One of our drive customers wants an AC servo motor to sell alongside their 200 W drive. It goes to builders of packaging and small assembly machines. We'd make 20,000 a year under contract, at a works cost below €75 with leads. The drive gives 2 A continuous and 6 A peak from a 200 V class output. They want 0.637 N m at 3000 rpm, 1.91 N m in bursts and 4500 rpm top speed. It has to turn smoothly when slow: cogging under 2 % of rated torque, peak to peak. Feedback is 2000 pulses a turn on two 5 V differential channels, plus a third that carries the index and three commutation signals by turns, picked by the state of the first two.

It bolts to the standard 60 mm face: 60 square, 50 h7 pilot 3 mm high, four 5.5 mm holes on a 70 mm circle. Fitters must reach the M5 socket screws from behind with a straight key. Shaft is 14 h6, 30 mm out, with a 5 x 5 x 20 key and M5 in the end. It carries a pulley: 245 N sideways 5 mm from the tip, 74 N endways in either direction, for 15,000 hours at 3000 rpm. Keep it under 110 mm behind the face, inside the 60 square except for cable outlets up to 15 mm high, and under 1.3 kg without connectors. Rooms reach 40 °C and get hosed: IP55, except where the shaft comes out. Leads at least 250 mm long, ending in male M23 connectors, 6-way power and 17-way feedback. Each should survive a 50 N tug.

We're an ordinary motor works: winding, potting, turning, milling, grinding, gear cutting, presswork, welding and painting. Suppliers cover sand, investment and die casting, forging, extrusion, sintering, plastics, rubber, springs, plating and electronics.

---

## What the pulley and the drive ask for

The drive sets the torque constant: 0.637 / 2 = 0.32 N m/A, and the peak asks for the same. At 4500 rpm the winding must stay within a 200 V class supply.

The bearing centres lie 7.1 and 62 mm behind the mounting face, a span of 54.9 mm. The belt pulls 32.1 mm ahead of the front one. That bearing carries 245 × 87 / 54.9 = 388 N, and the rear one 143 N.

## Sixty millimetres square, less four corners

The bolt axes lie 24.75 mm out each way. A straight key needs a clear lane along the whole motor, so every housing piece has its corners cut back. The root of each cut has a 5 mm radius about the bolt axis, which leaves 0.75 mm round an 8.5 mm screw head.

The root is then 30 mm from the motor's axis, the same as the flat sides. A round bore of 53 mm leaves 3.5 mm of wall at both places, and 1.2 mm at the thinnest under the slot milled for the power hood. That fixes the stator's size.

The rating label would break the square by its own 0.1 mm, so it lies in a flat milled 0.2 mm deep. The pin that keys the stator ends below that flat.

| Choice | Taken | Alternative | Why it loses |
|---|---|---|---|
| Winding | twelve separate wound teeth | one-piece core, needle wound | the slot mouth is 1.4 mm; a needle for 0.5 mm wire is about 2 mm wide |
| Body | extruded tube between two castings | one deep cast can | 1° draft over 46 mm is 0.8 mm a side, to be bored out of a 3.5 mm wall |
| Feedback | disc and board on the shaft's tail | bought encoder and coupling | about 50 mm behind the 63 mm bracket face breaks the 110 mm limit, and its price would take a large share of the €75 |
| Front of power hood | two hooks | two more M2 screws | the frame is only 4.4 mm thick there; drill point and floor leave some 2.4 mm of blind thread, against 3.5 mm used at the rear |

## Torque from 2 A

The stator has twelve teeth, the rotor eight poles. Each tooth is a 28 mm stack of 56 laminations and carries 70 turns of 0.5 mm wire. Four coils in series make a phase, and the phases are joined in a star. I estimate 0.35 N m/A with warm magnets and 1.93 N m at 6 A. Back voltage at 4500 rpm is 0.35 × 471 / √3 = 95 V between lines.

The price is heat. A phase has 1.95 Ω, so rated current costs 3 × 2² × 1.95 = 23 W cold, and about 33 W with the copper at 120 °C. The wire runs at 2 / 0.196 = 10 A/mm². Epoxy therefore fills the slots and carries heat to the frame.

The frame is shrunk on with 0.09 mm of interference. At 100 °C aluminium outgrows steel by 11e-6 × 80 × 53 = 0.047 mm. With the ring 0.02 small and the bore at the top of H6, 0.004 mm remains. A 2 mm pin keys the stator as well.

Eight neodymium magnets sit on the flats of a steel yoke. Their 7.4 mm width and R8 crown are chosen against cogging, which I estimate at 1 % of rated torque. Glass tape binds them, and 0.4 mm of running gap remains.

## One bearing holds, the other slides

The front 6202 takes thrust both ways. Its inner ring sits between a shaft collar and a circlip. Its outer ring is clamped between a flange shoulder and a retaining ring. The rear 6001 slides in its seat, pressed forward by a wave washer with up to 85 N.

The 15 mm journal ends at the mounting face. Carried on by 3.2 mm, it would leave a pulley only 26.8 mm of 14 mm shaft instead of 30. In front of the circlip stands a rim 0.35 mm high and 0.46 mm thick at its root. A push of 74 N bends it with at most 6 × 74 × 0.35 / (45 × 0.46²) = 16 MPa.

At worst the front bearing sees 388 N across and 74 + 85 = 159 N along, equivalent to 0.56 × 388 + 1.8 × 159 = 503 N. With a 7.65 kN rating, (7650 / 503)³ million turns is about 19,500 h at 3000 rpm. A slimmer 6002, at about 5.6 kN, gives roughly 7,600 h. The rear 6001 sees about 0.56 × 143 + 2 × 85 = 250 N against 5.1 kN, and lasts more than twice as long as the front one.

Bending in the 15 mm journal is 245 × 32.1 / 331 = 24 MPa. At the circlip groove, and where the 14 mm shaft begins, it is 23 MPa, or some 70 MPa with a notch factor of three. C45 carries that, as its fatigue limit in reversed bending is about 250 MPa.

## Counting 2000 lines

A 33 mm glass disc is read at 14.5 mm radius, where the lines are 2π × 14.5 / 2000 = 0.046 mm apart. At 4500 rpm the first two channels run at 2000 × 75 = 150 kHz. They also step a multiplexer that feeds the third; it and the board's line driver are not drawn.

The optical gap is 0.6 mm. The lengths that set it can be 0.38 mm out either way, so a shim of 0.1 to 0.9 mm is picked by gauge. The disc hub reaches through the board and has two flats. A hollow key turns it to the magnets' zero and holds it while its screw is driven.

## Leads out, water out

The power cores run unspliced from the lead, through a rubber sleeve in the frame, to a ring-shaped board behind the coils. Potting covers the joints. A flanged sleeve crimped on the jacket sits in a pocket of the hood and takes pull and twist. The earth core has a slack loop and its own screw on bare metal.

The feedback lead plugs into the encoder board. A cone in its clamp squeezes a rubber bush onto the jacket. Gaskets seal cover and outlets, and liquid gasket seals the frame's ends. At the shaft there is only a 0.4 mm gap, as the brief allows.

## Materials and processes at 20,000 a year

| Pieces | Material | Process | What it asks of the shape |
|---|---|---|---|
| Front flange, rear bracket, encoder base, encoder cover | A380 | die-cast, fits machined | draft, 0.5 mm stock on machined faces |
| Frame | 6063-T6 | extruded, sawn, bored, milled | one section throughout |
| Shaft | C45 | turned, milled, ground | steps fall from the collar to both ends |
| Rotor yoke | sintered steel | pressed, bore ground | two 14 mm halves |
| Laminations | M400-50A, 0.5 mm | stamped | one shape, 672 times |
| Front plate, bearing retainer | DC01, 0.8 mm | stamped | even thickness |
| Balance rings, disc hub | 6061-T6 | turned | round, two milled flats on the hub |
| Tooth insulators, hood, clamp | PBT-GF30 V0 | injection moulded | draft; a slide for the hood's hooks |
| Slot liners, label | PET | die-cut, liners folded | flat blanks |
| Cover gasket | NBR | die-cut | flat |
| Hood gasket, lead bushes | NBR | moulded | simple parting |
| Both boards | FR4 | etched | round outlines, the encoder board's with one flat |

Bearings, magnets, shaft key, circlip, wave washer, shims, screws, optics and connectors are bought.

## Building it and opening it again

1. Wind the twelve teeth, close them into a ring and shrink the hot frame over it.
2. Solder the ring board on, lead the phase cores through the hood gasket and solder them, screw the earth lug down, then pot.
3. Build the rotor and balance it, with half a key in the keyway, by drilling its aluminium end rings.
4. Slide the rotor into the flange, then fit retainer and front plate. Press the key in after them, as it stands higher than the plate's hole.
5. Guide the stator over the rotor. Add rear bearing, washer and bracket, and pull up four M3 × 55 screws.
6. Push the hood down and forward until its toes lie under the frame's lip, and screw it at the rear.
7. Fit the encoder, set its zero, and close the cover and clamp.

Two clamp screws free the feedback lead, and four more open the encoder. Replacing it means setting the zero again. The potted stator is not repairable.

## Check against the brief

| Target | Verdict |
|---|---|
| 0.637 N m at 3000 rpm on 2 A | to be tested; 0.70 N m estimated, heating is the doubt, and the winding's temperature in a 40 °C room has to be worked out before release |
| 1.91 N m on 6 A | to be tested; 1.93 N m estimated, only 1 % in hand; if it falls short the stack must grow, for which the 110 mm leaves room |
| 4500 rpm | to be tested; about 120 V needed under load |
| Cogging under 2 % | to be tested; 1 % estimated |
| 2000 pulses, three channels | 2000 lines met by the disc; the signals to be tested, once multiplexer and line driver are laid out on the board |
| Face, shaft, key and end thread | met: 60 mm square, pilot 50 h7 and 3 mm high, four 5.5 mm holes on 70 mm, key 5 × 5 × 20, M5 in the end; the shaft is 14 h6 over all its 30 mm |
| Straight key from behind | met, 0.75 mm round the head |
| Shaft loads for 15,000 h | met for bearing fatigue by calculation, about 19,500 h; grease life in a hot motor to be calculated from the bearings' temperature, and tested |
| Under 110 mm behind the face | met, 96.5 mm |
| 60 square, outlets up to 15 mm | the square met; the outlets themselves are 11.4 mm high, but the 15 mm is missed by the feedback lead, which leaves upward and needs about 21 mm above the top face to turn |
| Under 1.3 kg | to be weighed; about 1.1 kg estimated |
| IP55 except at the shaft, 40 °C | to be tested |
| Leads of 250 mm, M23 | met, 280 mm |
| 50 N tug | to be tested; the feedback lead, held only by its rubber bush, is the weaker and must get a crimped grip like the power lead's |
| Works cost below €75 | not costed; the built-in encoder, extrusion, die casting, stock bearings and one insulator for both tooth ends serve it, but parts, leads and labour must be priced before the design is released |

## What comes next

Besides the open points above, one change holds up the release, and the model below doesn't have it yet.

Lay the feedback lead flat under a hood like the power lead's, but facing rearward, clear of the power hood. That costs another mould. The hood's seal, its cord grip and the cores' turn down to the board have to be worked out.

design.py (build123d, millimetres) builds the pieces and their assembly, and ends with product, the parts list, where each made piece names the folder of its shop programs. Its other words: bodies: what moves as one, the first standing still; joins: how the copies of a body hold; joints: a tree, each at 0 in the pose drawn; cables: drawn only; order: each copy with the way it comes from, and how far; show: about six seconds of the product at work; part_of: the larger machine; yearly: how many are made in a year; spec: the ratings, loads, sizes and flows of such a product; drives: what moves each axis; tolerances: datums, sizes and fits that matter, by piece. Part 1 of 2:

FILE: design.py
"""Round pieces are built about their own z. Axial places (Z_...) count from the mounting face toward the shaft's tip;
seen from the tip, a piece's x points right and its y up."""
from functools import cache
from math import atan2, cos, radians, sin, tan

from build123d import *


# ---- Outline of flange neck, frame, bracket and cover
SQUARE = 60
HALF = SQUARE / 2
RELIEF = 19.75  # axis to the walls of the corner reliefs
RELIEF_R = 5
SHOULDER_R = 2.8
SCREW_ACROSS, SCREW_OUT = 15.1, 25.4  # eight screw places, two beside each relief
M3_CLEAR, M2_CLEAR = 3.4, 2.4
EDGE = 0.3  # lead-in chamfer
STOCK = 0.5  # on the machined faces of castings
DRAFT_OUT, DRAFT_IN, CAST_R = 1.5, 3.5, 0.7

# ---- Front flange: the usual 60 mm servo flange, pilot 50 h7, four holes on a 70 circle
PLATE_T, PLATE_R = 6, 5
FLANGE_L = 12
FLANGE_PARTING = -3
BOLT_CIRCLE, BOLT_D, BOLT_SINK = 70, 5.5, 5.9
PILOT_D, PILOT_H, RECESS_D = 50, 3, 47.2
SPIGOT_D, SPIGOT_L = 51.98, 2
FRONT_SHOULDER_D = 30.6
POCKET_IN, POCKET_OUT, POCKET_FLOOR = 19.6, 24.2, -4.5
TIE_L, TIE_THREAD = 55, 7.9  # the four housing screws

# ---- Front plate and bearing retainer
SHEET_T = 0.8
FRONT_PLATE_D, FRONT_PLATE_HOLE = 46.8, 14.8
DOME_H = 2
PLATE_STEPS = [(14.3, DOME_H), (15.1, 1.6), (16.7, 1.6), (18.3, 0)]  # corners of its face, from the shaft outward
PLATE_SCREW_R, PLATE_SCREW_ANGLES = 21, (90, 210, 330)
PLATE_THREAD = 5.2
RETAINER_HOLE = 31.4
Z_RETAINER = -2 * SHEET_T
Z_RECESS = Z_RETAINER - 0.15  # the front bearing stands proud of the recess, so the retainer clamps its outer ring

# ---- Bearings: bore, outside, width, inner ring's outside, outer ring's inside; both are sealed
FRONT_BEARING = (15, 35, 11, 21.4, 21.9)  # 6202
REAR_BEARING = (12, 28, 8, 17.1, 17.6)  # 6001
Z_COLLAR = Z_RETAINER - FRONT_BEARING[2]
CLIP_GROOVE_D, CLIP_GROOVE_W, CLIP_T, CLIP_BACK, CLIP_LUG = 14.3, 1.1, 1, 2.2, 3.6  # DIN 471 for a 15 shaft, in front of the bearing
Z_GROOVE = Z_RETAINER + CLIP_T + 0.05  # the flank that takes a push on the shaft
WAVE_OD, WAVE_ID, WAVE_T, WAVE_GAP, WAVE_FREE = 27.6, 22.4, 0.4, 2, 2.8  # 90 N/mm; 40 to 85 N over all tolerances

# ---- Frame
FRAME_L = 46
FRAME_BORE, FRAME_NECK = 53, 52  # the stator's seat, and the bore ahead of the shoulder that stops it
Z_FRAME = -FLANGE_L
Z_BRACKET = Z_FRAME - FRAME_L
Z_WINDOW, WINDOW_W, WINDOW_FROM, WINDOW_TO = -54.6, 4, -4.7, -1.7  # way for the phase cores
Z_EARTH, EARTH_X, LUG_T, LUG_NECK, LUG_H = -53.4, 4.8, 0.8, 3.85, 3
STATOR_PIN_D, STATOR_PIN_L = 2, 4  # keys the stator; it lies under the label
LABEL_SUNK, LABEL_PLAY = 0.2, 0.5  # the flat milled for the label: its depth, and its room round the label

# ---- Rear bracket
BRACKET_T, BRACKET_PARTING = 5, -2
Z_BACK = Z_BRACKET - BRACKET_T
REAR_SPIGOT_D, REAR_SPIGOT_L, REAR_SPIGOT_ID = 52.98, 1.6, 48.6
BOSS_D, BOSS_L, SHAFT_WAY_D = 33.98, 7, 12  # bearing boss, pilot of the encoder base
HEAD_BORE_D, HEAD_BORE_DEPTH = 5.9, 3.1
REAR_SEAT_L = REAR_BEARING[2] + WAVE_GAP

# ---- Encoder cover
GASKET_GAP = 0.5
GASKET_T, GASKET_WEB = 0.6, 3.1
COVER_L, COVER_DRAFT = 33, 1
COVER_WALL, COVER_CORE_DRAFT = 2, 1.7
Z_COVER = Z_BACK - GASKET_GAP
COVER_SCREW_L = 30
RIB_DEPTH, RIB_FROM, CLAMP_THREAD = 6.8, 3.6, 4.2  # the ribs start behind the encoder base's foot
COVER_SEAT, NOOK_R = 26, 3.3  # rim to the seats of its screws; the nooks round their heads

# ---- Stator: twelve wound segments, star connected
SLOTS, POLES = 12, 8
STATOR_D, STATOR_BORE = 53.09, 27  # the closed ring is gauged to 0.02 either way, so the frame still grips it at 100 C
STATOR_TURN = 7.5  # brings the middle of a tooth under the way for the phase cores
LAM_T, LAMS = 0.5, 56
STACK = LAM_T * LAMS
Z_STACK = -20  # its front face
Z_MIDDLE = Z_STACK - STACK / 2
TOOTH_W, TIP_W, TIP_BACK, YOKE_FACE = 3.8, 5.6, 14.4, 23.2
TONGUE_AT, TONGUE_R, PEG_AT, PEG_HOLE = 25.25, 0.5, 24.6, 1.3
NOTCH_W, NOTCH_AT = STATOR_PIN_D + 0.1, HALF - LABEL_SUNK - STATOR_PIN_L - 0.15  # for the stator pin
LINER_T, LINER_YOKE, LINER_TIP = 0.25, 6.1, 3.5
LINER_LAP = 1.5  # the liner stands out of the stack and lies on the insulator
SADDLE_R = 0.5
SADDLE_H, CHEEK_H, INNER_CHEEK_T, OUTER_CHEEK_T = LINER_LAP + SADDLE_R, 5.2, 0.9, 1.2
INNER_CHEEK_W, OUTER_CHEEK_W, CHEEK_TOP_W = 6.7, 11.4, 6.4
FOOT_W, FOOT_T, FOOT_H = 6, 1.6, 1  # the gate's stub on the foot clears the frame's shoulder
TERMINAL_X, TERMINAL_AT, TERMINAL_W, TERMINAL_L = 4.2, 24.3, 0.64, 5.5  # two square pins take a coil's ends
TERMINAL_BOSS_D, TERMINAL_BOSS_H, TERMINAL_HOLE, TERMINAL_SUNK = 2.2, 3.7, 0.82, 2.2  # only the pin's corners cut into its hole
COIL_FROM, COIL_TO = TIP_BACK + LINER_T, YOKE_FACE - LINER_T
# 70 turns a coil on N45SH magnets give 0.35 N m/A when warm, 1.93 N m at the peak 6 A, and need 120 V at 4500 rpm; a phase has 1.95 ohm.
WIRE_D, WIRE_PITCH, COIL_ROWS = 0.5, 0.55, (15, 14, 14, 12, 9, 6)  # turns in each layer
RING_OD, RING_ID, RING_T, RING_HOLE = 52, 27.6, 1, 1.1  # connection board
Z_RING = Z_STACK - STACK - CHEEK_H
PHASE_R, PHASE_ANGLES, PHASE_HOLE = 16.5, (135, 105, 75), 1.1  # pads of U, V and W
CORE_D = 1.5  # the power lead's cores, 0.5 mm2
Z_CORES = Z_RING - RING_T - CORE_D / 2
Z_RESIN = (Z_FRAME - SPIGOT_L - 0.5, Z_CORES - CORE_D / 2)

# ---- Rotor
SHAFT_D, SHAFT_OUT, Z_SHOULDER = 14, 30, 0  # 14 h6 from the mounting face outward
KEY_W, KEY_DEPTH, KEY_L = 5, 3.05, 20  # for a parallel key 5 x 5 x 20, DIN 6885: 5 N9 wide, 3 to 3.1 deep
KEY_UNDER = 0.03  # N9
KEY_ANGLE = 235
TIP_THREAD, TAIL_THREAD = 8, 7  # M5 and M3, their depths
FRONT_JOURNAL, REAR_JOURNAL = FRONT_BEARING[0] + 0.005, REAR_BEARING[0] + 0.005  # the middle of k5: 1 to 17 microns tight in their bearings
COLLAR_D, YOKE_SEAT_D, STUB_D = 19.5, 15.02, 7.99
BALANCE_D, BALANCE_T = 25, 2.5
YOKE_AF, YOKE_BORE, YOKE_RIB_D = 20, 15, 22.3
YOKE_L = STACK / 2  # two halves, each short enough to be pressed from powder
# The magnets' width and crown, which is rounder than the bore, cancel the cogging: about 1 % of the rated torque from peak to peak.
MAGNET_W, MAGNET_R, CROWN_R, MAGNET_PLAY, WRAP_T = 7.4, 12.9, 8, 0.1, 0.2
Z_STUB, Z_TAIL = -73, -79.5
SHAFT_STEPS = [  # diameter, and where it ends, from the tip backward
    (SHAFT_D, Z_SHOULDER),
    (FRONT_JOURNAL, Z_COLLAR),
    (COLLAR_D, Z_STACK + BALANCE_T),
    (YOKE_SEAT_D, Z_STACK - STACK - BALANCE_T - 0.5),
    (YOKE_BORE - 0.1, Z_BRACKET),
    (REAR_JOURNAL, Z_BRACKET - REAR_BEARING[2] - 0.3),
    (11, Z_STUB),
    (STUB_D, Z_TAIL),
]
TIP_CHAMFER = 0.6

# ---- Encoder
BASE_FOOT_D, BASE_FOOT_T, BASE_BORE, BASE_WALL_D = 49, 3, 34, 39.6
DECK_FROM, DECK_T, DECK_HOLE, BASE_WALL_H, BASE_ROOM_D = 7.5, 2, 14, 16.5, 35.6
POST_R, POST_D, POST_H, POST_ANGLES, POST_THREAD = 20.5, 4.8, 18, (30, 150, 270), 5
DOWEL_D, DOWEL_L, DOWEL_ANGLES, DOWEL_HOLE, DOWEL_SLOT = 2, 6, (180, 300), 2.05, 2.65  # place the board, in a hole and a slot
BASE_SCREW_R, BASE_SCREW_ANGLES = 22.2, (90, 215, 325)  # uneven, so the base fits one way only
TRACK_R = 14.5  # the light's path through the disc, on the -x side
EMITTER_D, EMITTER_H = 4.7, 4.5
DISC_D, DISC_HOLE, DISC_T = 33, 10.2, 1  # the hole leaves room to centre the track
HUB_D, HUB_BORE, HUB_FLANGE_D, HUB_FLANGE_T, HUB_SPIGOT_D = 12, 8, 20, 1.5, 10
Z_HUB, HUB_L, HUB_AF, HUB_FLAT_L = -74, 12.5, 8, 3.5  # two flats for a hollow key stand behind the board
HUB_SCREW_L = 12
SHIM_ID, SHIM_OD, SHIM_T = 3.05, 6, 0.5  # DIN 988; 0.1 to 0.9, picked by a gauge from the posts to the shaft's tail
BOARD_D, BOARD_T, BOARD_HOLE, BOARD_FLAT, BOARD_SCREW_HOLE = 47, 1.6, 12, 18, 2.2
Z_BOARD = Z_BACK - POST_H
LED_PADS = (21, 1.1)
RECEIVER_W, RECEIVER_T, MASK_T, OPTICAL_GAP = 5, 0.9, 0.7, 0.6
Z_DISC = Z_BOARD + RECEIVER_T + MASK_T + OPTICAL_GAP + DISC_T  # its front face, on the hub's flange
SOCKET_Y, SOCKET_W, SOCKET_DEEP, SOCKET_H, SOCKET_PITCH = 15.1, 14.5, 4.05, 4.25, 1.25  # JST GH, 9 ways

# ---- Outlets; their x runs along the motor, their z up from its top face
OUTLET_W, OUTLET_SCREW_Y, OUTLET_SEAL = 20, 7.6, 0.8
Z_HOOD, HOOD_FRONT, HOOD_REAR = -60.5, 17, -2.8  # its screws; its ends from there
HOOD_H, HOOD_EAVE, HOOD_ROOF_W, HOOD_FALL, HOOD_WALL, HOOD_R = 11.4, 8.7, 11, 0.7, 1.6, 0.4
EAR_H, EAR_FRONT, EAR_IN = 5.5, 2.6, 4.8
HOOD_ROOM = (EAR_FRONT + HOOD_WALL, HOOD_FRONT - HOOD_WALL)
HOOD_THREAD = 5
SEAT, SEAT_R = -0.2, 2  # one milled level in frame and bracket, left bare, for feet, gasket and earth lug
HOOK_T, HOOK_FROM, HOOK_TO, TOE_L, TOE_T = 2.4, 5.6, 8.2, 1.1, 1.2  # two hooks hold the hood's nose down in a T-slot
LIP_T, T_SLOT_D, T_SLOT_H, T_SLOT_END, ENTRY_D = 0.8, 6.5, 1.3, 6.9, 6.8  # the T-slot's head, and the hole by which its cutter enters
T_NECK = (HOOD_ROOM[1] - HOOK_T - TOE_L - 0.1, HOOD_ROOM[1] + 0.1)
T_NECK_W, T_NECK_R = 2 * HOOK_TO + 0.6, 1
T_RELIEF = 0.25  # the neck's round corners are cut back each way to clear the square hooks
POWER_D, POWER_H, BUSH_R, ARCH_FLARE = 7, 5.2, 4.25, 0.3
BUSH_COLLAR_T, BUSH_COLLAR_W = 1.5, 10.8
GRIP_D, GRIP_L, GRIP_WAIST, GRIP_FLANGE_T, GRIP_FLANGE_H = 7.8, 3.7, 6.2, 0.5, 8  # crimped on the jacket
HOOD_GASKET_T, BEAD_H, BEAD_W = 0.8, 0.5, 0.8  # only the bead is squeezed, by 0.3, with about 50 N in all
SLEEVE_L = 3.3  # lines the way for the phase cores
Z_CLAMP, CLAMP_L, CLAMP_H, CLAMP_R = -71, 14, 8.5, 3
CLAMP_SEAT, CLAMP_LEDGE, CLAMP_LEDGE_Y = 6, 4.4, 9.5
OUTLET_SCREW_L, WASHER_D, WASHER_T, SPRING_WASHER_D, SPRING_WASHER_T = 10, 4.3, 0.3, 3.9, 0.5
FEEDBACK_D = 6.4
FEEDBACK_HOLE, CONE_D, CONE_H = 7, 9.6, 6
LABEL_L, LABEL_W, LABEL_T, Z_LABEL = 18.5, 31, 0.1, -28.2

# ---- M23 x 1 couplers; their z points out of the mouth
M23, SHELL_L, SHELL_BORE = 23, 19.5, 20
COUPLER_L = 60  # their rear ends
COUPLER_ROOM_R = 8  # bare metal bore of shell and body, behind the insert's collar
INSERT_FACE, PIN_TIP = -10, -3.2
SIGNAL_PIN_R, SIGNAL_WAYS = 5.9, 11
SUPPLY_WAYS, PAIR_WAYS = (9, 8), (5, 4, 3, 2, 1, 0)  # eight pins: 5 V, 0 V; A+, A-, B+, B-, S+, S-
SHIELD_ANGLE, SHIELD_TAIL = 220, 6  # where the shield meets the coupler's metal body, past the jacket's end
POWER_PIN_R = 5.6


def polar(r, angle):
    return r * cos(radians(angle)), r * sin(radians(angle))


def pinwheel(x, y):
    return [(x, y), (-y, x), (-x, -y), (y, -x)]


TIE_PLACES = pinwheel(SCREW_ACROSS, SCREW_OUT)
COVER_PLACES = pinwheel(-SCREW_ACROSS, SCREW_OUT)
BOLT_PLACES = [polar(BOLT_CIRCLE / 2, 45 + 90 * k) for k in range(4)]
PLATE_PLACES = [polar(PLATE_SCREW_R, a) for a in PLATE_SCREW_ANGLES]
BASE_PLACES = [polar(BASE_SCREW_R, a) for a in BASE_SCREW_ANGLES]
POST_PLACES = [polar(POST_R, a) for a in POST_ANGLES]
DOWEL_PLACES = [polar(POST_R, a) for a in DOWEL_ANGLES]
DOWEL_LINE = sum(DOWEL_ANGLES) / 2 - 90  # the slot points at the other dowel
TOOTH_ANGLES = [STATOR_TURN + 360 / SLOTS * k for k in range(SLOTS)]
TERMINAL_PLACES = [(s * TERMINAL_X, TERMINAL_AT) for s in (1, -1)]
BASE = (Align.CENTER, Align.CENTER, Align.MIN)
TOP = (Align.CENTER, Align.CENTER, Align.MAX)
PITCH = {2: 0.4, 3: 0.5, 5: 0.8}


def slope(length, angle):
    return length * tan(radians(angle))


def drill_depth(d, thread):
    """A blind tapped hole is drilled three pitches deeper than its thread."""
    return thread + 3 * PITCH[d]


# ---------------------------------------------------------------- shared sketches


def half_section(points, *rounds):
    """A half section (r, z) to revolve about z; the corners whose numbers follow get a cast fillet."""
    with BuildSketch(Plane.XZ) as s:
        Polygon(*points, align=None)
        for k in rounds:
            fillet(s.vertices().sort_by_distance(points[k])[0], CAST_R)
    return s.sketch


def ring_section(bore, outside, z0, z1, inner=0.0, outer=0.0):
    """A ring's half section, with chamfers on its inner and outer edges."""
    a, b = bore / 2, outside / 2
    points = [(a + inner, z0), (b - outer, z0), (b, z0 + outer), (b, z1 - outer), (b - outer, z1), (a + inner, z1), (a, z1 - inner), (a, z0 + inner)]
    return half_section(list(dict.fromkeys(points)))


def tapped_hole(d, thread):
    """A blind tapped hole below z = 0: the thread, the tap drill beyond it, and the drill's point."""
    core, deep = (d - PITCH[d]) / 2, drill_depth(d, thread)
    with BuildPart() as p:
        revolve(half_section([(0, 0), (d / 2, 0), (d / 2, -thread), (core, -thread), (core, -deep), (0, -deep - slope(core, 20))]), Axis.Z)
    return p.part


def drafted(sketch, z0, z1, angle, end_r=0):
    """The sketch at z0, drawn out to z1, narrowing by the draft angle and rounded there by end_r."""
    foot = Plane((0, 0, z0), z_dir=(0, 0, z1 - z0))
    bodies = []
    for face in sketch.faces():
        with BuildPart() as p:
            extrude(face.moved(Pos(0, 0, z0)), abs(z1 - z0), dir=foot.z_dir)
            draft([f for f in p.faces() if abs(f.normal_at().Z) < 0.01], foot, angle)
            if end_r:
                fillet(p.faces().sort_by(Axis(foot.origin, foot.z_dir))[-1].edges(), end_r)
        bodies.append(p.part)
    return bodies


def cast_boss(d, root, end):
    """A pilot or spigot as cast: stock, draft and a fillet at its root."""
    r, sunk = d / 2 + 0.35, root - (end - root) / 10
    with BuildPart() as p:
        revolve(half_section([(0, end), (r, end), (r + 0.22, root), (r + 1, root), (r + 1, sunk), (0, sunk)], 2), Axis.Z)
    return p.part


def outline(inset=0.0, shoulder=SHOULDER_R):
    """The square with its four relieved corners."""
    half, wall = HALF - inset, RELIEF - inset
    with BuildSketch() as s:
        Rectangle(2 * half, 2 * wall)
        Rectangle(2 * wall, 2 * half)
        fillet([v for v in s.vertices() if max(abs(v.X), abs(v.Y)) < half - 1], RELIEF_R + inset)
        fillet([v for v in s.vertices() if abs(abs(v.X) + abs(v.Y) - half - wall) < 0.01], shoulder)
    return s.sketch


def rounded(long, wide, r, *places):
    with BuildSketch() as s:
        with Locations(*(places or [(0, 0)])):
            RectangleRounded(long, wide, r)
    return s.sketch


def pockets(inner, outer, wide_ribs, wide, narrow):
    """Six pockets between two radii, parted by three wide ribs and three narrow ones."""
    with BuildSketch() as s:
        Circle(outer)
        Circle(inner, mode=Mode.SUBTRACT)
        for angles, width in ((wide_ribs, wide), (range(wide_ribs[0] - 60, 360, 120), narrow)):
            with Locations(*[Location(polar((inner + outer) / 2, a), a) for a in angles]):
                Rectangle(outer - inner + 4, width, mode=Mode.SUBTRACT)
        fillet(s.vertices(), 1.5)
    return s.sketch


# ---------------------------------------------------------------- housing


def flange_cores():
    """What the die takes out from behind: six pockets between ribs, the four lobes that have no screw, and a lead for each tapped hole."""
    with BuildSketch() as lobes, Locations(*COVER_PLACES):
        Circle(2.4)
    with BuildPart() as p:
        add(drafted(pockets(POCKET_IN, POCKET_OUT, PLATE_SCREW_ANGLES, 4.4, 2), -FLANGE_L - SPIGOT_L - STOCK, POCKET_FLOOR, DRAFT_IN, 0.8))
        add(drafted(lobes.sketch, -FLANGE_L - SPIGOT_L - STOCK, POCKET_FLOOR, DRAFT_IN, CAST_R))
        with Locations(*[(x, y, -FLANGE_L - STOCK) for x, y in TIE_PLACES]):
            Cone(1.2, 0.8, 6.5, align=BASE)
    return p.part


@cache
def flange_casting():
    """The front flange as it leaves the die; z = 0 is the mounting face."""
    back, front = -FLANGE_L - SPIGOT_L - STOCK, PILOT_H + STOCK
    seat, seat_end = FRONT_BEARING[1] / 2 - 0.3, Z_COLLAR + STOCK
    with BuildPart() as p:
        add(drafted(rounded(SQUARE, SQUARE, PLATE_R), FLANGE_PARTING, STOCK, DRAFT_OUT))
        add(drafted(rounded(SQUARE, SQUARE, PLATE_R), FLANGE_PARTING, -PLATE_T, DRAFT_OUT, CAST_R))
        add(drafted(outline(), FLANGE_PARTING, -FLANGE_L - STOCK, DRAFT_OUT))
        add(cast_boss(PILOT_D, STOCK, front))
        add(cast_boss(SPIGOT_D, back + SPIGOT_L, back))
        revolve(half_section([
            (0, front), (RECESS_D / 2 - 0.3, front), (RECESS_D / 2 - 0.65, Z_RECESS + STOCK), (seat, Z_RECESS + STOCK), (seat - 0.55, seat_end),
            (FRONT_SHOULDER_D / 2 - 0.4, seat_end), (FRONT_SHOULDER_D / 2 - 0.6, back), (0, back)], 2, 4), Axis.Z, mode=Mode.SUBTRACT)
        add(flange_cores(), mode=Mode.SUBTRACT)
    return p.part


FLANGE_FRONT = [  # as turned: face, pilot, recess, bearing seat, shoulder
    (PILOT_D / 2, 0), (PILOT_D / 2, PILOT_H - EDGE), (PILOT_D / 2 - EDGE, PILOT_H), (RECESS_D / 2 + EDGE, PILOT_H), (RECESS_D / 2, PILOT_H - EDGE), (RECESS_D / 2, Z_RECESS),
    (FRONT_BEARING[1] / 2 + EDGE, Z_RECESS), (FRONT_BEARING[1] / 2, Z_RECESS - EDGE), (FRONT_BEARING[1] / 2, Z_COLLAR), (FRONT_SHOULDER_D / 2, Z_COLLAR)]
FLANGE_BACK = [(SPIGOT_D / 2 - EDGE, -FLANGE_L - SPIGOT_L), (SPIGOT_D / 2, -FLANGE_L - SPIGOT_L + EDGE), (SPIGOT_D / 2, -FLANGE_L)]


def make_front_flange():
    with BuildPart() as p:
        with BuildSketch(Plane.XZ):
            Polygon((SQUARE, 0), *FLANGE_FRONT, (FRONT_SHOULDER_D / 2, -FLANGE_L - SPIGOT_L), *FLANGE_BACK, (SQUARE, -FLANGE_L), align=None)
        revolve(axis=Axis.Z)
        add(flange_casting(), mode=Mode.INTERSECT)
        with Locations(*BOLT_PLACES):
            CounterSinkHole(BOLT_D / 2, BOLT_SINK / 2, PLATE_T + 0.1, 90)
        with Locations(*[(x, y, Z_RECESS) for x, y in PLATE_PLACES]):
            add(tapped_hole(2, PLATE_THREAD), mode=Mode.SUBTRACT)
        with Locations(*[Location((x, y, -FLANGE_L), (180, 0, 0)) for x, y in TIE_PLACES]):
            add(tapped_hole(3, TIE_THREAD), mode=Mode.SUBTRACT)
    return p.part


def plate_section(inner, outer, front=None, back=None):
    """The pressed sheet between two radii; front or back carries that face on to a flat, for the press tools."""
    face = [(inner, DOME_H), *PLATE_STEPS, (outer, 0)]
    falls = [0] + [atan2(a[1] - b[1], b[0] - a[0]) for a, b in zip(face, face[1:])] + [0]
    rear = [(r - SHEET_T * tan((a + b) / 2), z - SHEET_T) for (r, z), a, b in zip(face, falls, falls[1:])]
    with BuildSketch(Plane.XZ) as s:
        if front is not None:
            Polygon((inner, front), (outer, front), *face[::-1], align=None)
        elif back is not None:
            Polygon(*rear, (outer, back), (inner, back), align=None)
        else:
            Polygon(*face, *rear[::-1], align=None)
        for k in range(1, len(face) - 1):
            for (r, z), outside in ((face[k], k % 2), (rear[k], 1 - k % 2)):
                if corner := [v for v in s.vertices() if abs(v.X - r) + abs(v.Y - z) < 1e-3]:
                    fillet(corner, SHEET_T * (1 + outside))
    return s.sketch


def make_front_plate():
    with BuildPart() as p:
        revolve(plate_section(FRONT_PLATE_HOLE / 2, FRONT_PLATE_D / 2), Axis.Z)
        with Locations(*PLATE_PLACES):
            Hole(M2_CLEAR / 2, 2 * SHEET_T)
    return p.part


def make_bearing_retainer():
    with BuildPart() as p:
        with BuildSketch():
            Circle(FRONT_PLATE_D / 2)
            Circle(RETAINER_HOLE / 2, mode=Mode.SUBTRACT)
            with Locations(*PLATE_PLACES):
                Circle(M2_CLEAR / 2, mode=Mode.SUBTRACT)
        extrude(amount=SHEET_T)
    return p.part


FRAME_SHOULDER = Z_STACK - Z_FRAME
FRAME_INSIDE = [  # as bored from the rear: the stator's seat, a relief, the shoulder and the flange's seat
    (FRAME_BORE / 2 + EDGE, -FRAME_L), (FRAME_BORE / 2, EDGE - FRAME_L), (FRAME_BORE / 2, FRAME_SHOULDER - 1.4), (FRAME_BORE / 2 + 0.2, FRAME_SHOULDER - 0.6),
    (FRAME_BORE / 2 + 0.2, FRAME_SHOULDER), (FRAME_NECK / 2, FRAME_SHOULDER), (FRAME_NECK / 2, -EDGE), (FRAME_NECK / 2 + EDGE, 0)]
T_MIDDLE, ENTRY_AT = sum(T_NECK) / 2, T_NECK[1] - ENTRY_D / 2 - 0.1
T_CORNERS = [(x, s * (T_NECK_W / 2 - T_NECK_R + T_RELIEF)) for s in (-1, 1) for x in (T_NECK[0] + T_NECK_R - T_RELIEF, T_NECK[1] - T_NECK_R + T_RELIEF)]


def on_outlet(z):
    """The hood's coordinates on a housing piece whose origin lies at z on the axis."""
    return Plane((0, HALF, Z_HOOD - z), x_dir=(0, 0, 1), z_dir=(0, 1, 0))


def outlet_seat(z):
    """The shallow flat under the hood; it runs out at the rear."""
    with BuildPart() as p:
        with BuildSketch(on_outlet(z).offset(SEAT)), Locations((HOOD_FRONT, 0)):
            RectangleRounded(HOOD_FRONT - HOOD_REAR + SEAT_R, OUTLET_W, SEAT_R, align=(Align.MAX, Align.CENTER))
        extrude(amount=1)
    return p.part


def make_frame():
    """An extruded tube; z = 0 is its front end."""
    seat = on_outlet(Z_FRAME).offset(SEAT)
    with BuildPart() as p:
        extrude(outline(), -FRAME_L)
        revolve(half_section([(0, -FRAME_L), *FRAME_INSIDE, (0, 0)]), Axis.Z, mode=Mode.SUBTRACT)
        with Locations(*TIE_PLACES, *COVER_PLACES):
            Hole(M3_CLEAR / 2)
        add(outlet_seat(Z_FRAME), mode=Mode.SUBTRACT)
        with BuildSketch(Plane.XZ.offset(-HALF)), Locations((0, Z_LABEL - Z_FRAME)):  # the label's flat
            RectangleRounded(LABEL_W + 2 * LABEL_PLAY, LABEL_L + 2 * LABEL_PLAY, SEAT_R)
        extrude(amount=LABEL_SUNK, mode=Mode.SUBTRACT)
        with BuildSketch(seat):  # the T-slot's neck, its corner reliefs and its entry
            add(rounded(T_NECK[1] - T_NECK[0], T_NECK_W, T_NECK_R, (T_MIDDLE, 0)))
            with Locations(*T_CORNERS):
                Circle(T_NECK_R)
            with Locations((ENTRY_AT, 0)):
                Circle(ENTRY_D / 2)
        extrude(amount=-LIP_T - T_SLOT_H, mode=Mode.SUBTRACT)
        with BuildSketch(seat.offset(-LIP_T)), Locations((T_MIDDLE, 0)):  # its head
            SlotCenterToCenter(2 * T_SLOT_END, T_SLOT_D, rotation=90)
        extrude(amount=-T_SLOT_H, mode=Mode.SUBTRACT)
        with BuildSketch(Plane.XZ.offset(-HALF)):
            with Locations(((WINDOW_FROM + WINDOW_TO) / 2, Z_WINDOW - Z_FRAME)):
                SlotCenterToCenter(WINDOW_TO - WINDOW_FROM, WINDOW_W)
            with Locations((EARTH_X, Z_EARTH - Z_FRAME)):
                Circle(3 / 2)
            with Locations((0, Z_MIDDLE - Z_FRAME)):
                Circle(STATOR_PIN_D / 2)
        extrude(amount=6, mode=Mode.SUBTRACT)
    return p.part


@cache
def bracket_casting():
    """The rear bracket as it leaves the die; z = 0 is its face on the frame."""
    front, back, end = REAR_SPIGOT_L + STOCK, -BRACKET_T - STOCK, -BRACKET_T - BOSS_L - STOCK
    seat = REAR_BEARING[1] / 2 - 0.3
    with BuildPart() as p:
        add(drafted(outline(), BRACKET_PARTING, STOCK, DRAFT_OUT))
        add(drafted(outline(), BRACKET_PARTING, back, DRAFT_OUT))
        add(cast_boss(REAR_SPIGOT_D, STOCK, front))
        add(cast_boss(BOSS_D, back, end))
        revolve(half_section([
            (0, front), (REAR_SPIGOT_ID / 2, front), (REAR_SPIGOT_ID / 2 - 0.25, 0), (seat, 0), (seat - 0.5, STOCK - REAR_SEAT_L),
            (SHAFT_WAY_D / 2 - 0.4, STOCK - REAR_SEAT_L), (SHAFT_WAY_D / 2 - 0.6, end), (0, end)], 4), Axis.Z, mode=Mode.SUBTRACT)
        add(drafted(pockets(17, 23.4, BASE_SCREW_ANGLES, 5, 2.4), 0, -2, 8, 0.8), mode=Mode.SUBTRACT)
    return p.part


BRACKET_FRONT = [(REAR_SPIGOT_D / 2, 0), (REAR_SPIGOT_D / 2, REAR_SPIGOT_L - EDGE), (REAR_SPIGOT_D / 2 - EDGE, REAR_SPIGOT_L)]
BRACKET_SEAT = [(REAR_BEARING[1] / 2 + EDGE, 0), (REAR_BEARING[1] / 2, -EDGE), (REAR_BEARING[1] / 2, -REAR_SEAT_L), (SHAFT_WAY_D / 2, -REAR_SEAT_L)]
BRACKET_BACK = [(BOSS_D / 2 - EDGE, -BRACKET_T - BOSS_L), (BOSS_D / 2, EDGE - BRACKET_T - BOSS_L), (BOSS_D / 2, -BRACKET_T)]


def make_rear_bracket():
    with BuildPart() as p:
        with BuildSketch(Plane.XZ):
            Polygon((SQUARE, 0), *BRACKET_FRONT, (BRACKET_SEAT[0][0] + REAR_SPIGOT_L, REAR_SPIGOT_L), *BRACKET_SEAT[1:],
                    (SHAFT_WAY_D / 2, -BRACKET_T - BOSS_L), *BRACKET_BACK, (SQUARE, -BRACKET_T), align=None)
        revolve(axis=Axis.Z)
        add(bracket_casting(), mode=Mode.INTERSECT)
        with Locations(*[Location((x, y, -BRACKET_T), (180, 0, 0)) for x, y in TIE_PLACES]):
            CounterBoreHole(M3_CLEAR / 2, HEAD_BORE_D / 2, HEAD_BORE_DEPTH, BRACKET_T + 0.1)
        with Locations(*COVER_PLACES):
            Hole(3 / 2)
        with Locations(*BASE_PLACES):
            Hole(2 / 2)
        add(outlet_seat(Z_BRACKET), mode=Mode.SUBTRACT)
        with Locations(*[Location((s * OUTLET_SCREW_Y, HALF + SEAT, Z_HOOD - Z_BRACKET), (-90, 0, 0)) for s in (-1, 1)]):
            add(tapped_hole(2, HOOD_THREAD), mode=Mode.SUBTRACT)
    return p.part


def nooks(r):
    """The four corners that the cover's screws take, r about each screw and open outward."""
    return rounded(14, 14, r, *pinwheel(r - SCREW_ACROSS - 7, SCREW_OUT - r + 7))


def corners(sketch):
    """The vertices at which a sketch's outline kinks."""
    edges = sketch.wire().order_edges()
    kinks = [b @ 0 for a, b in zip(edges, edges[1:] + edges[:1]) if (a % 1).dot(b % 0) < 0.99]
    return [v for v in sketch.vertices() if any((Vector(v) - k).length < 1e-3 for k in kinks)]


def cover_room(ribs):
    """The cover's inside: an even wall, a column for each screw, and two ribs that keep the clamp's tapped holes blind."""
    with BuildSketch() as s:
        add(outline(COVER_WALL, 2))
        add(nooks(NOOK_R + 1.1), mode=Mode.SUBTRACT)
        for x, wide in ((OUTLET_SCREW_Y, 3.6), (-OUTLET_SCREW_Y - 3, 9.6)) if ribs else ():
            with Locations((x, HALF)):
                RectangleRounded(wide, 2 * RIB_DEPTH, 1, mode=Mode.SUBTRACT)
        fillet(corners(s.sketch_local), 1.6)
    return s.sketch


def cover_cores():
    with BuildPart() as p:
        add(drafted(cover_room(ribs=True), STOCK, COVER_WALL - COVER_L, COVER_CORE_DRAFT, 0.6))
        add(drafted(cover_room(ribs=False), STOCK, -RIB_FROM, COVER_CORE_DRAFT))
        with Locations(*[(x, y, STOCK) for x, y in COVER_PLACES]):
            Cone(M3_CLEAR / 2, M3_CLEAR / 2 + 0.85, COVER_SEAT + STOCK, align=TOP)
    return p.part


@cache
def cover_casting():
    """The encoder cover as it leaves the die; z = 0 is its rim."""
    with BuildPart() as p:
        add(drafted(outline(), STOCK, -COVER_L, COVER_DRAFT, 0.8))
        add(drafted(nooks(NOOK_R + 0.3), -COVER_L, -COVER_SEAT, 2.5), mode=Mode.SUBTRACT)
        add(cover_cores(), mode=Mode.SUBTRACT)
    return p.part


def make_encoder_cover():
    with BuildPart() as p:
        add(cover_casting())
        split(bisect_by=Plane.XY, keep=Keep.BOTTOM)
        with BuildSketch(Plane.XZ.offset(-HALF)):
            with Locations((0, Z_CLAMP - Z_COVER)):
                Circle(FEEDBACK_HOLE / 2)
        extrude(amount=4, mode=Mode.SUBTRACT)
        with Locations(*[Location((s * OUTLET_SCREW_Y, HALF, Z_CLAMP - Z_COVER), (-90, 0, 0)) for s in (-1, 1)]):
            add(tapped_hole(2, CLAMP_THREAD), mode=Mode.SUBTRACT)
    return p.part


def make_cover_gasket():
    hole = 3.2
    with BuildPart() as p:
        with BuildSketch():
            add(outline())
            add(outline(GASKET_WEB, 1), mode=Mode.SUBTRACT)
            add(nooks(hole / 2 + GASKET_WEB))
            add(outline(), mode=Mode.INTERSECT)
            with Locations(*COVER_PLACES):
                Circle(hole / 2, mode=Mode.SUBTRACT)
        extrude(amount=GASKET_T)
    return p.part


def make_label():
    with BuildPart() as p:
        with BuildSketch():
            RectangleRounded(LABEL_L, LABEL_W, 0.5)
        extrude(amount=LABEL_T)
    return p.part


# ---------------------------------------------------------------- stator; a segment's y runs out along its tooth


def lamination_outline():
    half = 180 / SLOTS
    with BuildSketch() as s:
        Polygon((0, 0), polar(SQUARE, 90 - half), polar(SQUARE, 90 + half), align=None)
        Circle(STATOR_D / 2, mode=Mode.INTERSECT)
        Circle(STATOR_BORE / 2, mode=Mode.SUBTRACT)
        with Locations((TOOTH_W / 2 + 5, (TIP_BACK + YOKE_FACE) / 2), (-TOOTH_W / 2 - 5, (TIP_BACK + YOKE_FACE) / 2)):
            RectangleRounded(10, YOKE_FACE - TIP_BACK, 0.3, mode=Mode.SUBTRACT)
        with Locations((TIP_W / 2 + 1, TIP_BACK), (-TIP_W / 2 - 1, TIP_BACK)):
            Rectangle(2, 4, mode=Mode.SUBTRACT)
        fillet([v for v in s.vertices() if abs(abs(v.X) - TIP_W / 2) < 0.01], 0.25)
        with PolarLocations(NOTCH_AT + 1, 1, 90 - STATOR_TURN):
            RectangleRounded(2, NOTCH_W, 0.25, mode=Mode.SUBTRACT)
        with Locations(polar(TONGUE_AT, 90 + half)):
            Circle(TONGUE_R)
        with Locations(polar(TONGUE_AT, 90 - half)):
            Circle(TONGUE_R + 0.03, mode=Mode.SUBTRACT)
    return s.sketch


def make_lamination():
    """Coated with bonding varnish; 56 make a segment, baked between stops to its length within 0.1."""
    with BuildPart() as p:
        extrude(lamination_outline(), LAM_T, dir=(0, 0, 1))
        with Locations((0, PEG_AT)):
            Hole(PEG_HOLE / 2)
    return p.part


def make_slot_liner():
    """A channel of film on the tooth's +x flank; z = 0 is the middle of the stack."""
    x, t = TOOTH_W / 2, LINER_T
    with BuildPart() as p:
        with BuildSketch():
            with BuildLine():
                FilletPolyline((LINER_YOKE, YOKE_FACE), (x, YOKE_FACE), (x, TIP_BACK), (LINER_TIP, TIP_BACK), radius=2 * t)
                FilletPolyline((LINER_YOKE, YOKE_FACE - t), (x + t, YOKE_FACE - t), (x + t, TIP_BACK + t), (LINER_TIP, TIP_BACK + t), radius=t)
                Line((LINER_YOKE, YOKE_FACE), (LINER_YOKE, YOKE_FACE - t))
                Line((LINER_TIP, TIP_BACK), (LINER_TIP, TIP_BACK + t))
            make_face()
        extrude(amount=STACK / 2 + LINER_LAP, both=True)
    return p.part


@cache
def make_insulator():
    """The end cap of a tooth: a saddle and two cheeks flush with the slot's walls, so that the liners lap on them; two bosses for terminal pins; a foot with its peg. z = 0 lies on the stack."""
    outer_cheek = (0, YOKE_FACE + OUTER_CHEEK_T / 2)
    with BuildPart() as p:
        with BuildSketch(Plane.XZ.offset(0.4 - TIP_BACK)) as saddle:
            Rectangle(TOOTH_W, SADDLE_H, align=(Align.CENTER, Align.MIN))
            fillet(saddle.vertices().group_by(Axis.Y)[-1], SADDLE_R)
        extrude(amount=TIP_BACK - YOKE_FACE - 0.8)
        add(drafted(rounded(INNER_CHEEK_W, INNER_CHEEK_T, 0.3, (0, TIP_BACK - INNER_CHEEK_T / 2)), 0, CHEEK_H, 0.55))
        add(drafted(rounded(CHEEK_TOP_W, OUTER_CHEEK_T, 0.3, outer_cheek), 0, CHEEK_H, 1))
        add(drafted(rounded(OUTER_CHEEK_W, OUTER_CHEEK_T, 0.3, outer_cheek), 0, TERMINAL_BOSS_H, 1))
        add(drafted(rounded(FOOT_W, FOOT_T, 0.4, (0, PEG_AT)), 0, FOOT_H, 1))
        with Locations(*[(x, y + 0.02) for x, y in TERMINAL_PLACES]):
            Cone(TERMINAL_BOSS_D / 2, TERMINAL_BOSS_D / 2 - slope(TERMINAL_BOSS_H, 1), TERMINAL_BOSS_H, align=BASE)
        with Locations(*[(x, y, TERMINAL_BOSS_H) for x, y in TERMINAL_PLACES]):
            Hole(TERMINAL_HOLE / 2, TERMINAL_SUNK)
        with Locations((0, PEG_AT)):
            Cone(PEG_HOLE / 2 - 0.1, PEG_HOLE / 2 - 0.03, 1.2, align=TOP)
    return p.part


def make_pin(d, length, point):
    with BuildPart() as p:
        Cylinder(d / 2, length, align=BASE)
        chamfer(p.edges().filter_by(GeomType.CIRCLE), point)
    return p.part


def make_terminal_pin():
    with BuildPart() as p:
        Box(TERMINAL_W, TERMINAL_W, TERMINAL_L, align=BASE)
        chamfer(p.edges().filter_by(Plane.XY), 0.15)
    return p.part


@cache
def make_coil():
    """Six nested layers on the insulated tooth, stepped to fill the slot; each end is wound twice round its pin. z = 0 is the middle of the stack."""
    wide, long, boss = TOOTH_W + 2 * LINER_T, STACK + 2 * SADDLE_H, -STACK / 2 - TERMINAL_BOSS_H
    with BuildPart() as p:
        for layer, rows in enumerate(COIL_ROWS):
            build = WIRE_PITCH * (1 + layer * sin(radians(60)))
            with BuildSketch(Plane.XZ.offset(-COIL_TO)):
                RectangleRounded(wide + 2 * build, long + 2 * build, SADDLE_R + build)
                RectangleRounded(wide, long, SADDLE_R, mode=Mode.SUBTRACT)
            extrude(amount=rows * WIRE_PITCH)
        with BuildSketch(Plane.XZ.offset(-TERMINAL_AT)), Locations((0, boss - WIRE_PITCH / 2)), GridLocations(2 * TERMINAL_X - TERMINAL_W - WIRE_PITCH, 0, 2, 1):
            Circle(WIRE_D / 2)
        extrude(amount=TERMINAL_AT - COIL_TO + WIRE_D)
        with BuildSketch(Plane.XY.offset(boss)), Locations(*TERMINAL_PLACES):
            Circle(TERMINAL_W / 2 + WIRE_PITCH + 0.1)
            Rectangle(TERMINAL_W, TERMINAL_W, mode=Mode.SUBTRACT)
        extrude(amount=-2 * WIRE_PITCH)
    return p.part


def lead_places():
    """The pins of all twelve teeth."""
    return [tuple(Vector(*place).rotate(Axis.Z, 360 / SLOTS * k))[:2] for k in range(SLOTS) for place in TERMINAL_PLACES]


def make_connection_board():
    """Joins the coils in three strings of four and the strings in a star. It faces the rear; the frame's bore guides it onto the pins."""
    with BuildPart() as p:
        with BuildSketch():
            Circle(RING_OD / 2)
            Circle(RING_ID / 2, mode=Mode.SUBTRACT)
            with Locations(*lead_places()):
                Circle(RING_HOLE / 2, mode=Mode.SUBTRACT)
            with Locations(*[polar(PHASE_R, 180 - a) for a in PHASE_ANGLES]):
                Circle(PHASE_HOLE / 2, mode=Mode.SUBTRACT)
        extrude(amount=RING_T)
    return p.part


def wound_tooth():
    """The room that one segment takes with its liners, insulators, pins and coil; z = 0 is the middle of the stack."""
    lapped, cheeks = STACK + 2 * LINER_LAP, STACK + 2 * CHEEK_H
    with BuildPart() as p:
        for y0, y1, width, length in (
                (STATOR_BORE / 2 - 1, TIP_BACK, TIP_W, STACK), (TIP_BACK, COIL_FROM + 0.3, 2 * LINER_TIP, lapped), (STATOR_BORE / 2 - 1, TIP_BACK, INNER_CHEEK_W, cheeks),
                (YOKE_FACE, YOKE_FACE + OUTER_CHEEK_T, OUTER_CHEEK_W, cheeks), (COIL_TO, YOKE_FACE, 2 * LINER_YOKE, lapped), (YOKE_FACE, HALF, HALF / 2, STACK),
                (YOKE_FACE, PEG_AT + FOOT_T / 2 + 0.15, FOOT_W, STACK + 2 * FOOT_H), (TIP_BACK, YOKE_FACE, TOOTH_W + 2 * LINER_T + 0.6, STACK + 2 * SADDLE_H + 0.6)):
            with Locations((0, y0, 0)):
                Box(width, y1 - y0, length, align=(Align.CENTER, Align.MIN, Align.CENTER))
        add(make_coil())
        with Locations(*TERMINAL_PLACES):
            Cylinder(TERMINAL_BOSS_D / 2 + 0.05, cheeks)
            Box(TERMINAL_W, TERMINAL_W, STACK / 2 + TERMINAL_BOSS_H - TERMINAL_SUNK + TERMINAL_L, align=TOP)
    return p.part


def core_way(k):
    """A phase core on the connection board: from its sleeve, down between a tooth's two pins, to its pad."""
    x = WINDOW_FROM + k * CORE_D
    return [(x, HALF + SEAT - SLEEVE_L), (x, YOKE_FACE - 1.5), polar(PHASE_R, PHASE_ANGLES[k] + STATOR_TURN)]


def make_stator_resin():
    """Cast under vacuum round a mandrel: it fills the slots, covers coil ends, connection board and solder joints, and beds the phase cores. z = 0 is the middle of the stack."""
    front, rear = (z - Z_MIDDLE for z in Z_RESIN)
    tooth, board = wound_tooth(), Z_RING - Z_MIDDLE
    with BuildPart() as p:
        revolve(half_section([(STATOR_BORE / 2, rear), (FRAME_BORE / 2, rear), (FRAME_BORE / 2, 0), (FRAME_NECK / 2, 0), (FRAME_NECK / 2, front), (STATOR_BORE / 2, front)]), Axis.Z)
        revolve(ring_section(RING_ID, RING_OD, board - RING_T, board), Axis.Z, mode=Mode.SUBTRACT)
        with PolarLocations(0, SLOTS, STATOR_TURN):
            add(tooth, mode=Mode.SUBTRACT)
        with BuildSketch(Plane.XY.offset(rear)):
            for k in range(3):
                for a, b in zip(core_way(k), core_way(k)[1:]):
                    SlotCenterPoint((Vector(a) + Vector(b)) / 2, b, CORE_D + 0.4)
        extrude(amount=CORE_D, mode=Mode.SUBTRACT)
    return p.part

# ---------------------------------------------------------------- rotor


def shaft_profile(stock=None):
    """The shaft's outline (r, z) from tip to tail, with stock on the steps named. Every end that goes into a part is chamfered."""
    radii = [d / 2 + (stock or {}).get(k, 0) for k, (d, _) in enumerate(SHAFT_STEPS)] + [0]
    cut = [EDGE + r - d / 2 for r, (d, _) in zip(radii, SHAFT_STEPS)]
    tip = TIP_CHAMFER + cut[0] - EDGE
    points = [(radii[0] - tip, SHAFT_OUT), (radii[0], SHAFT_OUT - tip)]
    for k, (_, z) in enumerate(SHAFT_STEPS):
        r, after = radii[k], radii[k + 1]
        if 0 < after - r < 2 * EDGE:
            points += [(r, z), (after, z - EDGE)]
        elif after > r:
            points += [(r, z), (after - cut[k + 1], z), (after, z - cut[k + 1])]
        elif r - after < EDGE:
            points += [(r, z + 0.5), (after, z)]
        else:
            points += [(r, z + cut[k]), (r - cut[k], z)] + [(after, z)] * (after > 0)
    return points


def make_shaft():
    """z = 0 lies in the mounting face; the keyway looks toward +y."""
    with BuildPart() as p:
        revolve(half_section([(0, SHAFT_OUT), *shaft_profile(), (0, Z_TAIL)]), Axis.Z)
        revolve(ring_section(CLIP_GROOVE_D, COLLAR_D, Z_GROOVE - CLIP_GROOVE_W, Z_GROOVE), Axis.Z, mode=Mode.SUBTRACT)
        with BuildSketch(Plane.XZ.offset(KEY_DEPTH - SHAFT_D / 2)):
            with Locations((0, SHAFT_OUT)):
                SlotCenterToCenter(2 * KEY_L, KEY_W, rotation=90)
        extrude(amount=-KEY_DEPTH, mode=Mode.SUBTRACT)
        with Locations((0, 0, SHAFT_OUT)):
            add(tapped_hole(5, TIP_THREAD), mode=Mode.SUBTRACT)
        with Locations(Location((0, 0, Z_TAIL), (180, 0, 0))):
            add(tapped_hole(3, TAIL_THREAD), mode=Mode.SUBTRACT)
    return p.part


def make_key():
    """DIN 6885 A, as it lies in the shaft's keyway."""
    with BuildPart() as p:
        with BuildSketch(Plane.XZ.offset(KEY_DEPTH - SHAFT_D / 2)), Locations((0, SHAFT_OUT - (KEY_L + KEY_W) / 2)):
            SlotOverall(KEY_L, KEY_W, rotation=90)
        extrude(amount=-KEY_W)
        for side in (0, -1):
            chamfer(p.edges().group_by(Axis.Y)[side], 0.25)
    return p.part


def make_circlip():
    """DIN 471, as it lies in its groove."""
    r = CLIP_GROOVE_D / 2
    with BuildPart() as p:
        with BuildSketch():
            with Locations((0, -0.5)):
                Circle(r + CLIP_BACK - 0.5)
            add(rounded(8, CLIP_LUG + 1, 1.4, (0, r + CLIP_LUG / 2 - 1)))
            Circle(r, mode=Mode.SUBTRACT)
            Rectangle(1.6, 2 * r, align=(Align.CENTER, Align.MIN), mode=Mode.SUBTRACT)
            with Locations((0, r + CLIP_LUG / 2 - 0.4)), GridLocations(4.8, 0, 2, 1):
                Circle(0.85, mode=Mode.SUBTRACT)
        extrude(amount=CLIP_T)
    return p.part


def yoke_outline():
    """One flat for each magnet, between ribs that place it."""
    with BuildSketch() as s:
        Circle(YOKE_RIB_D / 2)
        with PolarLocations(YOKE_AF / 2, POLES):
            Rectangle(MAGNET_R, MAGNET_W + MAGNET_PLAY, align=(Align.MIN, Align.CENTER), mode=Mode.SUBTRACT)
    return s.sketch


def make_rotor_yoke():
    with BuildPart() as p:
        extrude(yoke_outline(), YOKE_L)
        Hole(YOKE_BORE / 2)
        chamfer(p.edges().filter_by(GeomType.CIRCLE).filter_by(lambda e: e.is_closed), EDGE)
    return p.part


def make_balance_ring():
    """Drilled as needed when the rotor is balanced; it also ends the magnets."""
    with BuildPart() as p:
        revolve(ring_section(YOKE_BORE, BALANCE_D, 0, BALANCE_T, EDGE, EDGE), Axis.Z)
    return p.part


def make_magnet():
    with BuildPart() as p:
        with BuildSketch():
            with Locations((0, MAGNET_R - CROWN_R)):
                Circle(CROWN_R)
            with Locations((0, YOKE_AF / 2)):
                Rectangle(MAGNET_W, MAGNET_R, align=(Align.CENTER, Align.MIN), mode=Mode.INTERSECT)
        extrude(amount=STACK)
    return p.part


def make_magnet_wrap():
    """The tape lies on the crowns and runs straight between them."""
    with BuildPart() as p:
        with BuildSketch():
            for r, mode in ((CROWN_R + WRAP_T, Mode.ADD), (CROWN_R, Mode.SUBTRACT)):
                offset(RegularPolygon(MAGNET_R - CROWN_R, POLES, mode=Mode.PRIVATE), r, mode=mode)
        extrude(amount=STACK)
    return p.part


def ball_r(size):
    return 0.15 * (size[1] - size[0])


def make_inner_ring(size):
    with BuildPart() as p:
        revolve(ring_section(size[0], size[3], 0, size[2], inner=EDGE), Axis.Z)
        with Locations((0, 0, size[2] / 2)):
            Torus((size[0] + size[1]) / 4, ball_r(size) + 0.02, mode=Mode.SUBTRACT)
    return p.part


def make_outer_ring(size):
    with BuildPart() as p:
        revolve(ring_section(size[4], size[1], 0, size[2], outer=EDGE), Axis.Z)
        with Locations((0, 0, size[2] / 2)):
            Torus((size[0] + size[1]) / 4, ball_r(size))
    return p.part


def make_wave_washer():
    """Three waves, at their free height."""
    rise = (WAVE_FREE - WAVE_T) / 2
    rims = [Edge.make_spline([Vector(*polar(d / 2, a), rise * cos(radians(3 * a)) - WAVE_T / 2) for a in range(0, 360, 10)], periodic=True) for d in (WAVE_OD, WAVE_ID)]
    with BuildPart() as p:
        add(Solid.extrude(Face.make_surface_from_curves(*rims), (0, 0, WAVE_T)))
    return p.part


# ---------------------------------------------------------------- encoder; base, hub and board face the rear, so their x is mirrored


@cache
def base_casting():
    """The encoder base as it leaves the die; z = 0 is its foot."""
    deck, wall = DECK_FROM + DECK_T, BASE_WALL_D / 2
    with BuildPart() as p:
        with BuildSketch(Plane.XZ) as cup:
            Polygon((BASE_BORE / 2 - 0.3, -STOCK), (BASE_FOOT_D / 2, -STOCK), (BASE_FOOT_D / 2 - 0.2, BASE_FOOT_T), (wall + 0.4, BASE_FOOT_T), (wall, BASE_WALL_H), (BASE_ROOM_D / 2, BASE_WALL_H),
                    (BASE_ROOM_D / 2 - 0.45, deck), (DECK_HOLE / 2, deck), (DECK_HOLE / 2 + 0.25, DECK_FROM - STOCK), (BASE_BORE / 2 - 0.8, DECK_FROM - STOCK), align=None)
            fillet([v for v in cup.vertices() if v.X > DECK_HOLE and DECK_FROM - 1 < v.Y < deck + 1], 0.8)
        revolve(axis=Axis.Z)
        with Locations(*[(x, y, BASE_FOOT_T) for x, y in POST_PLACES + DOWEL_PLACES]):
            Cone(POST_D / 2 + 0.4, POST_D / 2, POST_H + STOCK - BASE_FOOT_T, align=BASE)
        with Locations((TRACK_R, 0, deck)):  # the emitter's cradle
            Cone(4.3, 4.1, 2, align=BASE)
            Cone(EMITTER_D / 2 + 0.03, EMITTER_D / 2 + 0.5, BASE_WALL_H - deck, align=BASE, mode=Mode.SUBTRACT)
        add(drafted(rounded(8, 4.2, 0.8, (wall - 1, 0)), BASE_WALL_H, deck, 4), mode=Mode.SUBTRACT)  # and the way out for its lead
    return p.part


DOWEL_SUNK, DOWEL_DRILL = DOWEL_L - BOARD_T, DOWEL_D - 0.2
BASE_SEAT = [(BASE_BORE / 2 + EDGE, 0), (BASE_BORE / 2, EDGE), (BASE_BORE / 2, DECK_FROM)]


def make_encoder_base():
    with BuildPart() as p:
        with BuildSketch(Plane.XZ):
            Polygon((HALF, 0), *BASE_SEAT, (1, DECK_FROM), (1, POST_H), (HALF, POST_H), align=None)
        revolve(axis=Axis.Z)
        add(base_casting(), mode=Mode.INTERSECT)
        with Locations(*[(x, y, BASE_FOOT_T) for x, y in BASE_PLACES]):
            Hole(M2_CLEAR / 2, BASE_FOOT_T)
        with Locations(*[(x, y, POST_H) for x, y in POST_PLACES]):
            add(tapped_hole(2, POST_THREAD), mode=Mode.SUBTRACT)
        with Locations(*[(x, y, POST_H) for x, y in DOWEL_PLACES]):
            CounterSinkHole(DOWEL_D / 2, DOWEL_D / 2 + EDGE, DOWEL_SUNK, 90)
            Hole(DOWEL_DRILL / 2, DOWEL_SUNK + 1)
    return p.part


HUB_SEAT, HUB_DEPTH = Z_HUB - Z_DISC, Z_HUB - Z_TAIL + SHIM_T
HUB_FRONT = [(HUB_D / 2 - EDGE, 0), (HUB_D / 2, EDGE), (HUB_D / 2, HUB_SEAT - HUB_FLANGE_T), (HUB_FLANGE_D / 2, HUB_SEAT - HUB_FLANGE_T)]
HUB_BACK = [(HUB_FLANGE_D / 2, HUB_SEAT), (HUB_SPIGOT_D / 2, HUB_SEAT), (HUB_SPIGOT_D / 2, HUB_L - 0.5), (HUB_SPIGOT_D / 2 - 0.5, HUB_L)]


def make_disc_hub():
    """With the board on and the rotor held by a direct current, a hollow key turns it by its flats until the index meets the magnets' zero, and holds it while its screw is driven through the key."""
    with BuildPart() as p:
        revolve(half_section([*HUB_FRONT, *HUB_BACK, (M3_CLEAR / 2, HUB_L), (M3_CLEAR / 2, HUB_DEPTH), (HUB_BORE / 2, HUB_DEPTH), (HUB_BORE / 2, EDGE), (HUB_BORE / 2 + EDGE, 0)]), Axis.Z)
        with Locations((0, 0, HUB_L)), GridLocations(0, HUB_AF + 2, 1, 2):
            Box(HUB_SPIGOT_D, 2, HUB_FLAT_L, align=TOP, mode=Mode.SUBTRACT)
    return p.part


def make_gap_shim():
    with BuildPart() as p:
        revolve(ring_section(SHIM_ID, SHIM_OD, 0, SHIM_T), Axis.Z)
    return p.part


def make_code_disc():
    """Its track is centred on the hub's bore to 0.01 under a microscope; then the glue is cured by light."""
    with BuildPart() as p:
        revolve(ring_section(DISC_HOLE, DISC_D, 0, DISC_T), Axis.Z)
    return p.part


def make_emitter():
    with BuildPart() as p:
        Cylinder(EMITTER_D / 2, EMITTER_H, align=BASE)
        fillet(p.edges().sort_by(Axis.Z)[-1], 1.6)
    return p.part


def make_chip(thick):
    with BuildPart() as p:
        Box(RECEIVER_W, RECEIVER_W, thick, align=BASE)
    return p.part


def make_encoder_board():
    with BuildPart() as p:
        with BuildSketch():
            Circle(BOARD_D / 2)
            with Locations((0, BOARD_FLAT)):
                Rectangle(BOARD_D, BOARD_D, align=(Align.CENTER, Align.MIN), mode=Mode.SUBTRACT)
            Circle(BOARD_HOLE / 2, mode=Mode.SUBTRACT)
            with Locations(*POST_PLACES):
                Circle(BOARD_SCREW_HOLE / 2, mode=Mode.SUBTRACT)
            with Locations(DOWEL_PLACES[0]):
                Circle(DOWEL_HOLE / 2, mode=Mode.SUBTRACT)
            with Locations(DOWEL_PLACES[1]):
                SlotOverall(DOWEL_SLOT, DOWEL_HOLE, rotation=DOWEL_LINE, mode=Mode.SUBTRACT)
        extrude(amount=BOARD_T)
    return p.part


def make_socket():
    """Its mouth looks toward +y; the slot in its top keys the plug."""
    with BuildPart() as p:
        Box(SOCKET_W, SOCKET_DEEP, SOCKET_H, align=BASE)
        with Locations((0, 0.5, 0.7)):
            Box(SOCKET_W - 1.8, SOCKET_DEEP - 1, 2.6, align=BASE, mode=Mode.SUBTRACT)
        with Locations((0, 0.5, 3.3)):
            Box(4.2, SOCKET_DEEP - 1, 1, align=BASE, mode=Mode.SUBTRACT)
    return p.part


def make_plug():
    with BuildPart() as p:
        with Locations((0, 1 - SOCKET_DEEP / 2, 0.7)):
            Box(SOCKET_W - 1.76, 5, 2.6, align=(Align.CENTER, Align.MIN, Align.MIN))
            Box(4, 5, 3.6, align=(Align.CENTER, Align.MIN, Align.MIN))
    return p.part


# ---------------------------------------------------------------- outlets


def gable(x, width, eave, roof, high, foot):
    """The hood across its length: walls with draft, two slopes and a flat roof."""
    top = width / 2 - slope(eave - foot, 1)
    with BuildSketch(Plane.YZ.offset(x)) as s:
        Polygon((-width / 2, foot), (width / 2, foot), (top, eave), (roof / 2, high), (-roof / 2, high), (-top, eave), align=None)
    return s.sketch


def arch(x, r, foot):
    """The power bush across the lead."""
    with BuildSketch(Plane.YZ.offset(x)) as s:
        with Locations((0, POWER_H)):
            Circle(r)
        Polygon((-r - ARCH_FLARE, foot), (r + ARCH_FLARE, foot), (r, POWER_H), (-r, POWER_H), align=None)
    return s.sketch


def tub(x0, x1, width, z0, z1):
    """A block with draft on its four sides."""
    return drafted(rounded(x1 - x0, width, 0.6, ((x0 + x1) / 2, 0)), z0, z1, 1)


Z_BUSH = Z_HOOD + HOOD_ROOM[1] - BUSH_COLLAR_T
Z_JACKET = Z_BUSH - GRIP_L - 0.2  # the power lead's jacket ends behind its grip
TOE_TOP = SEAT - LIP_T
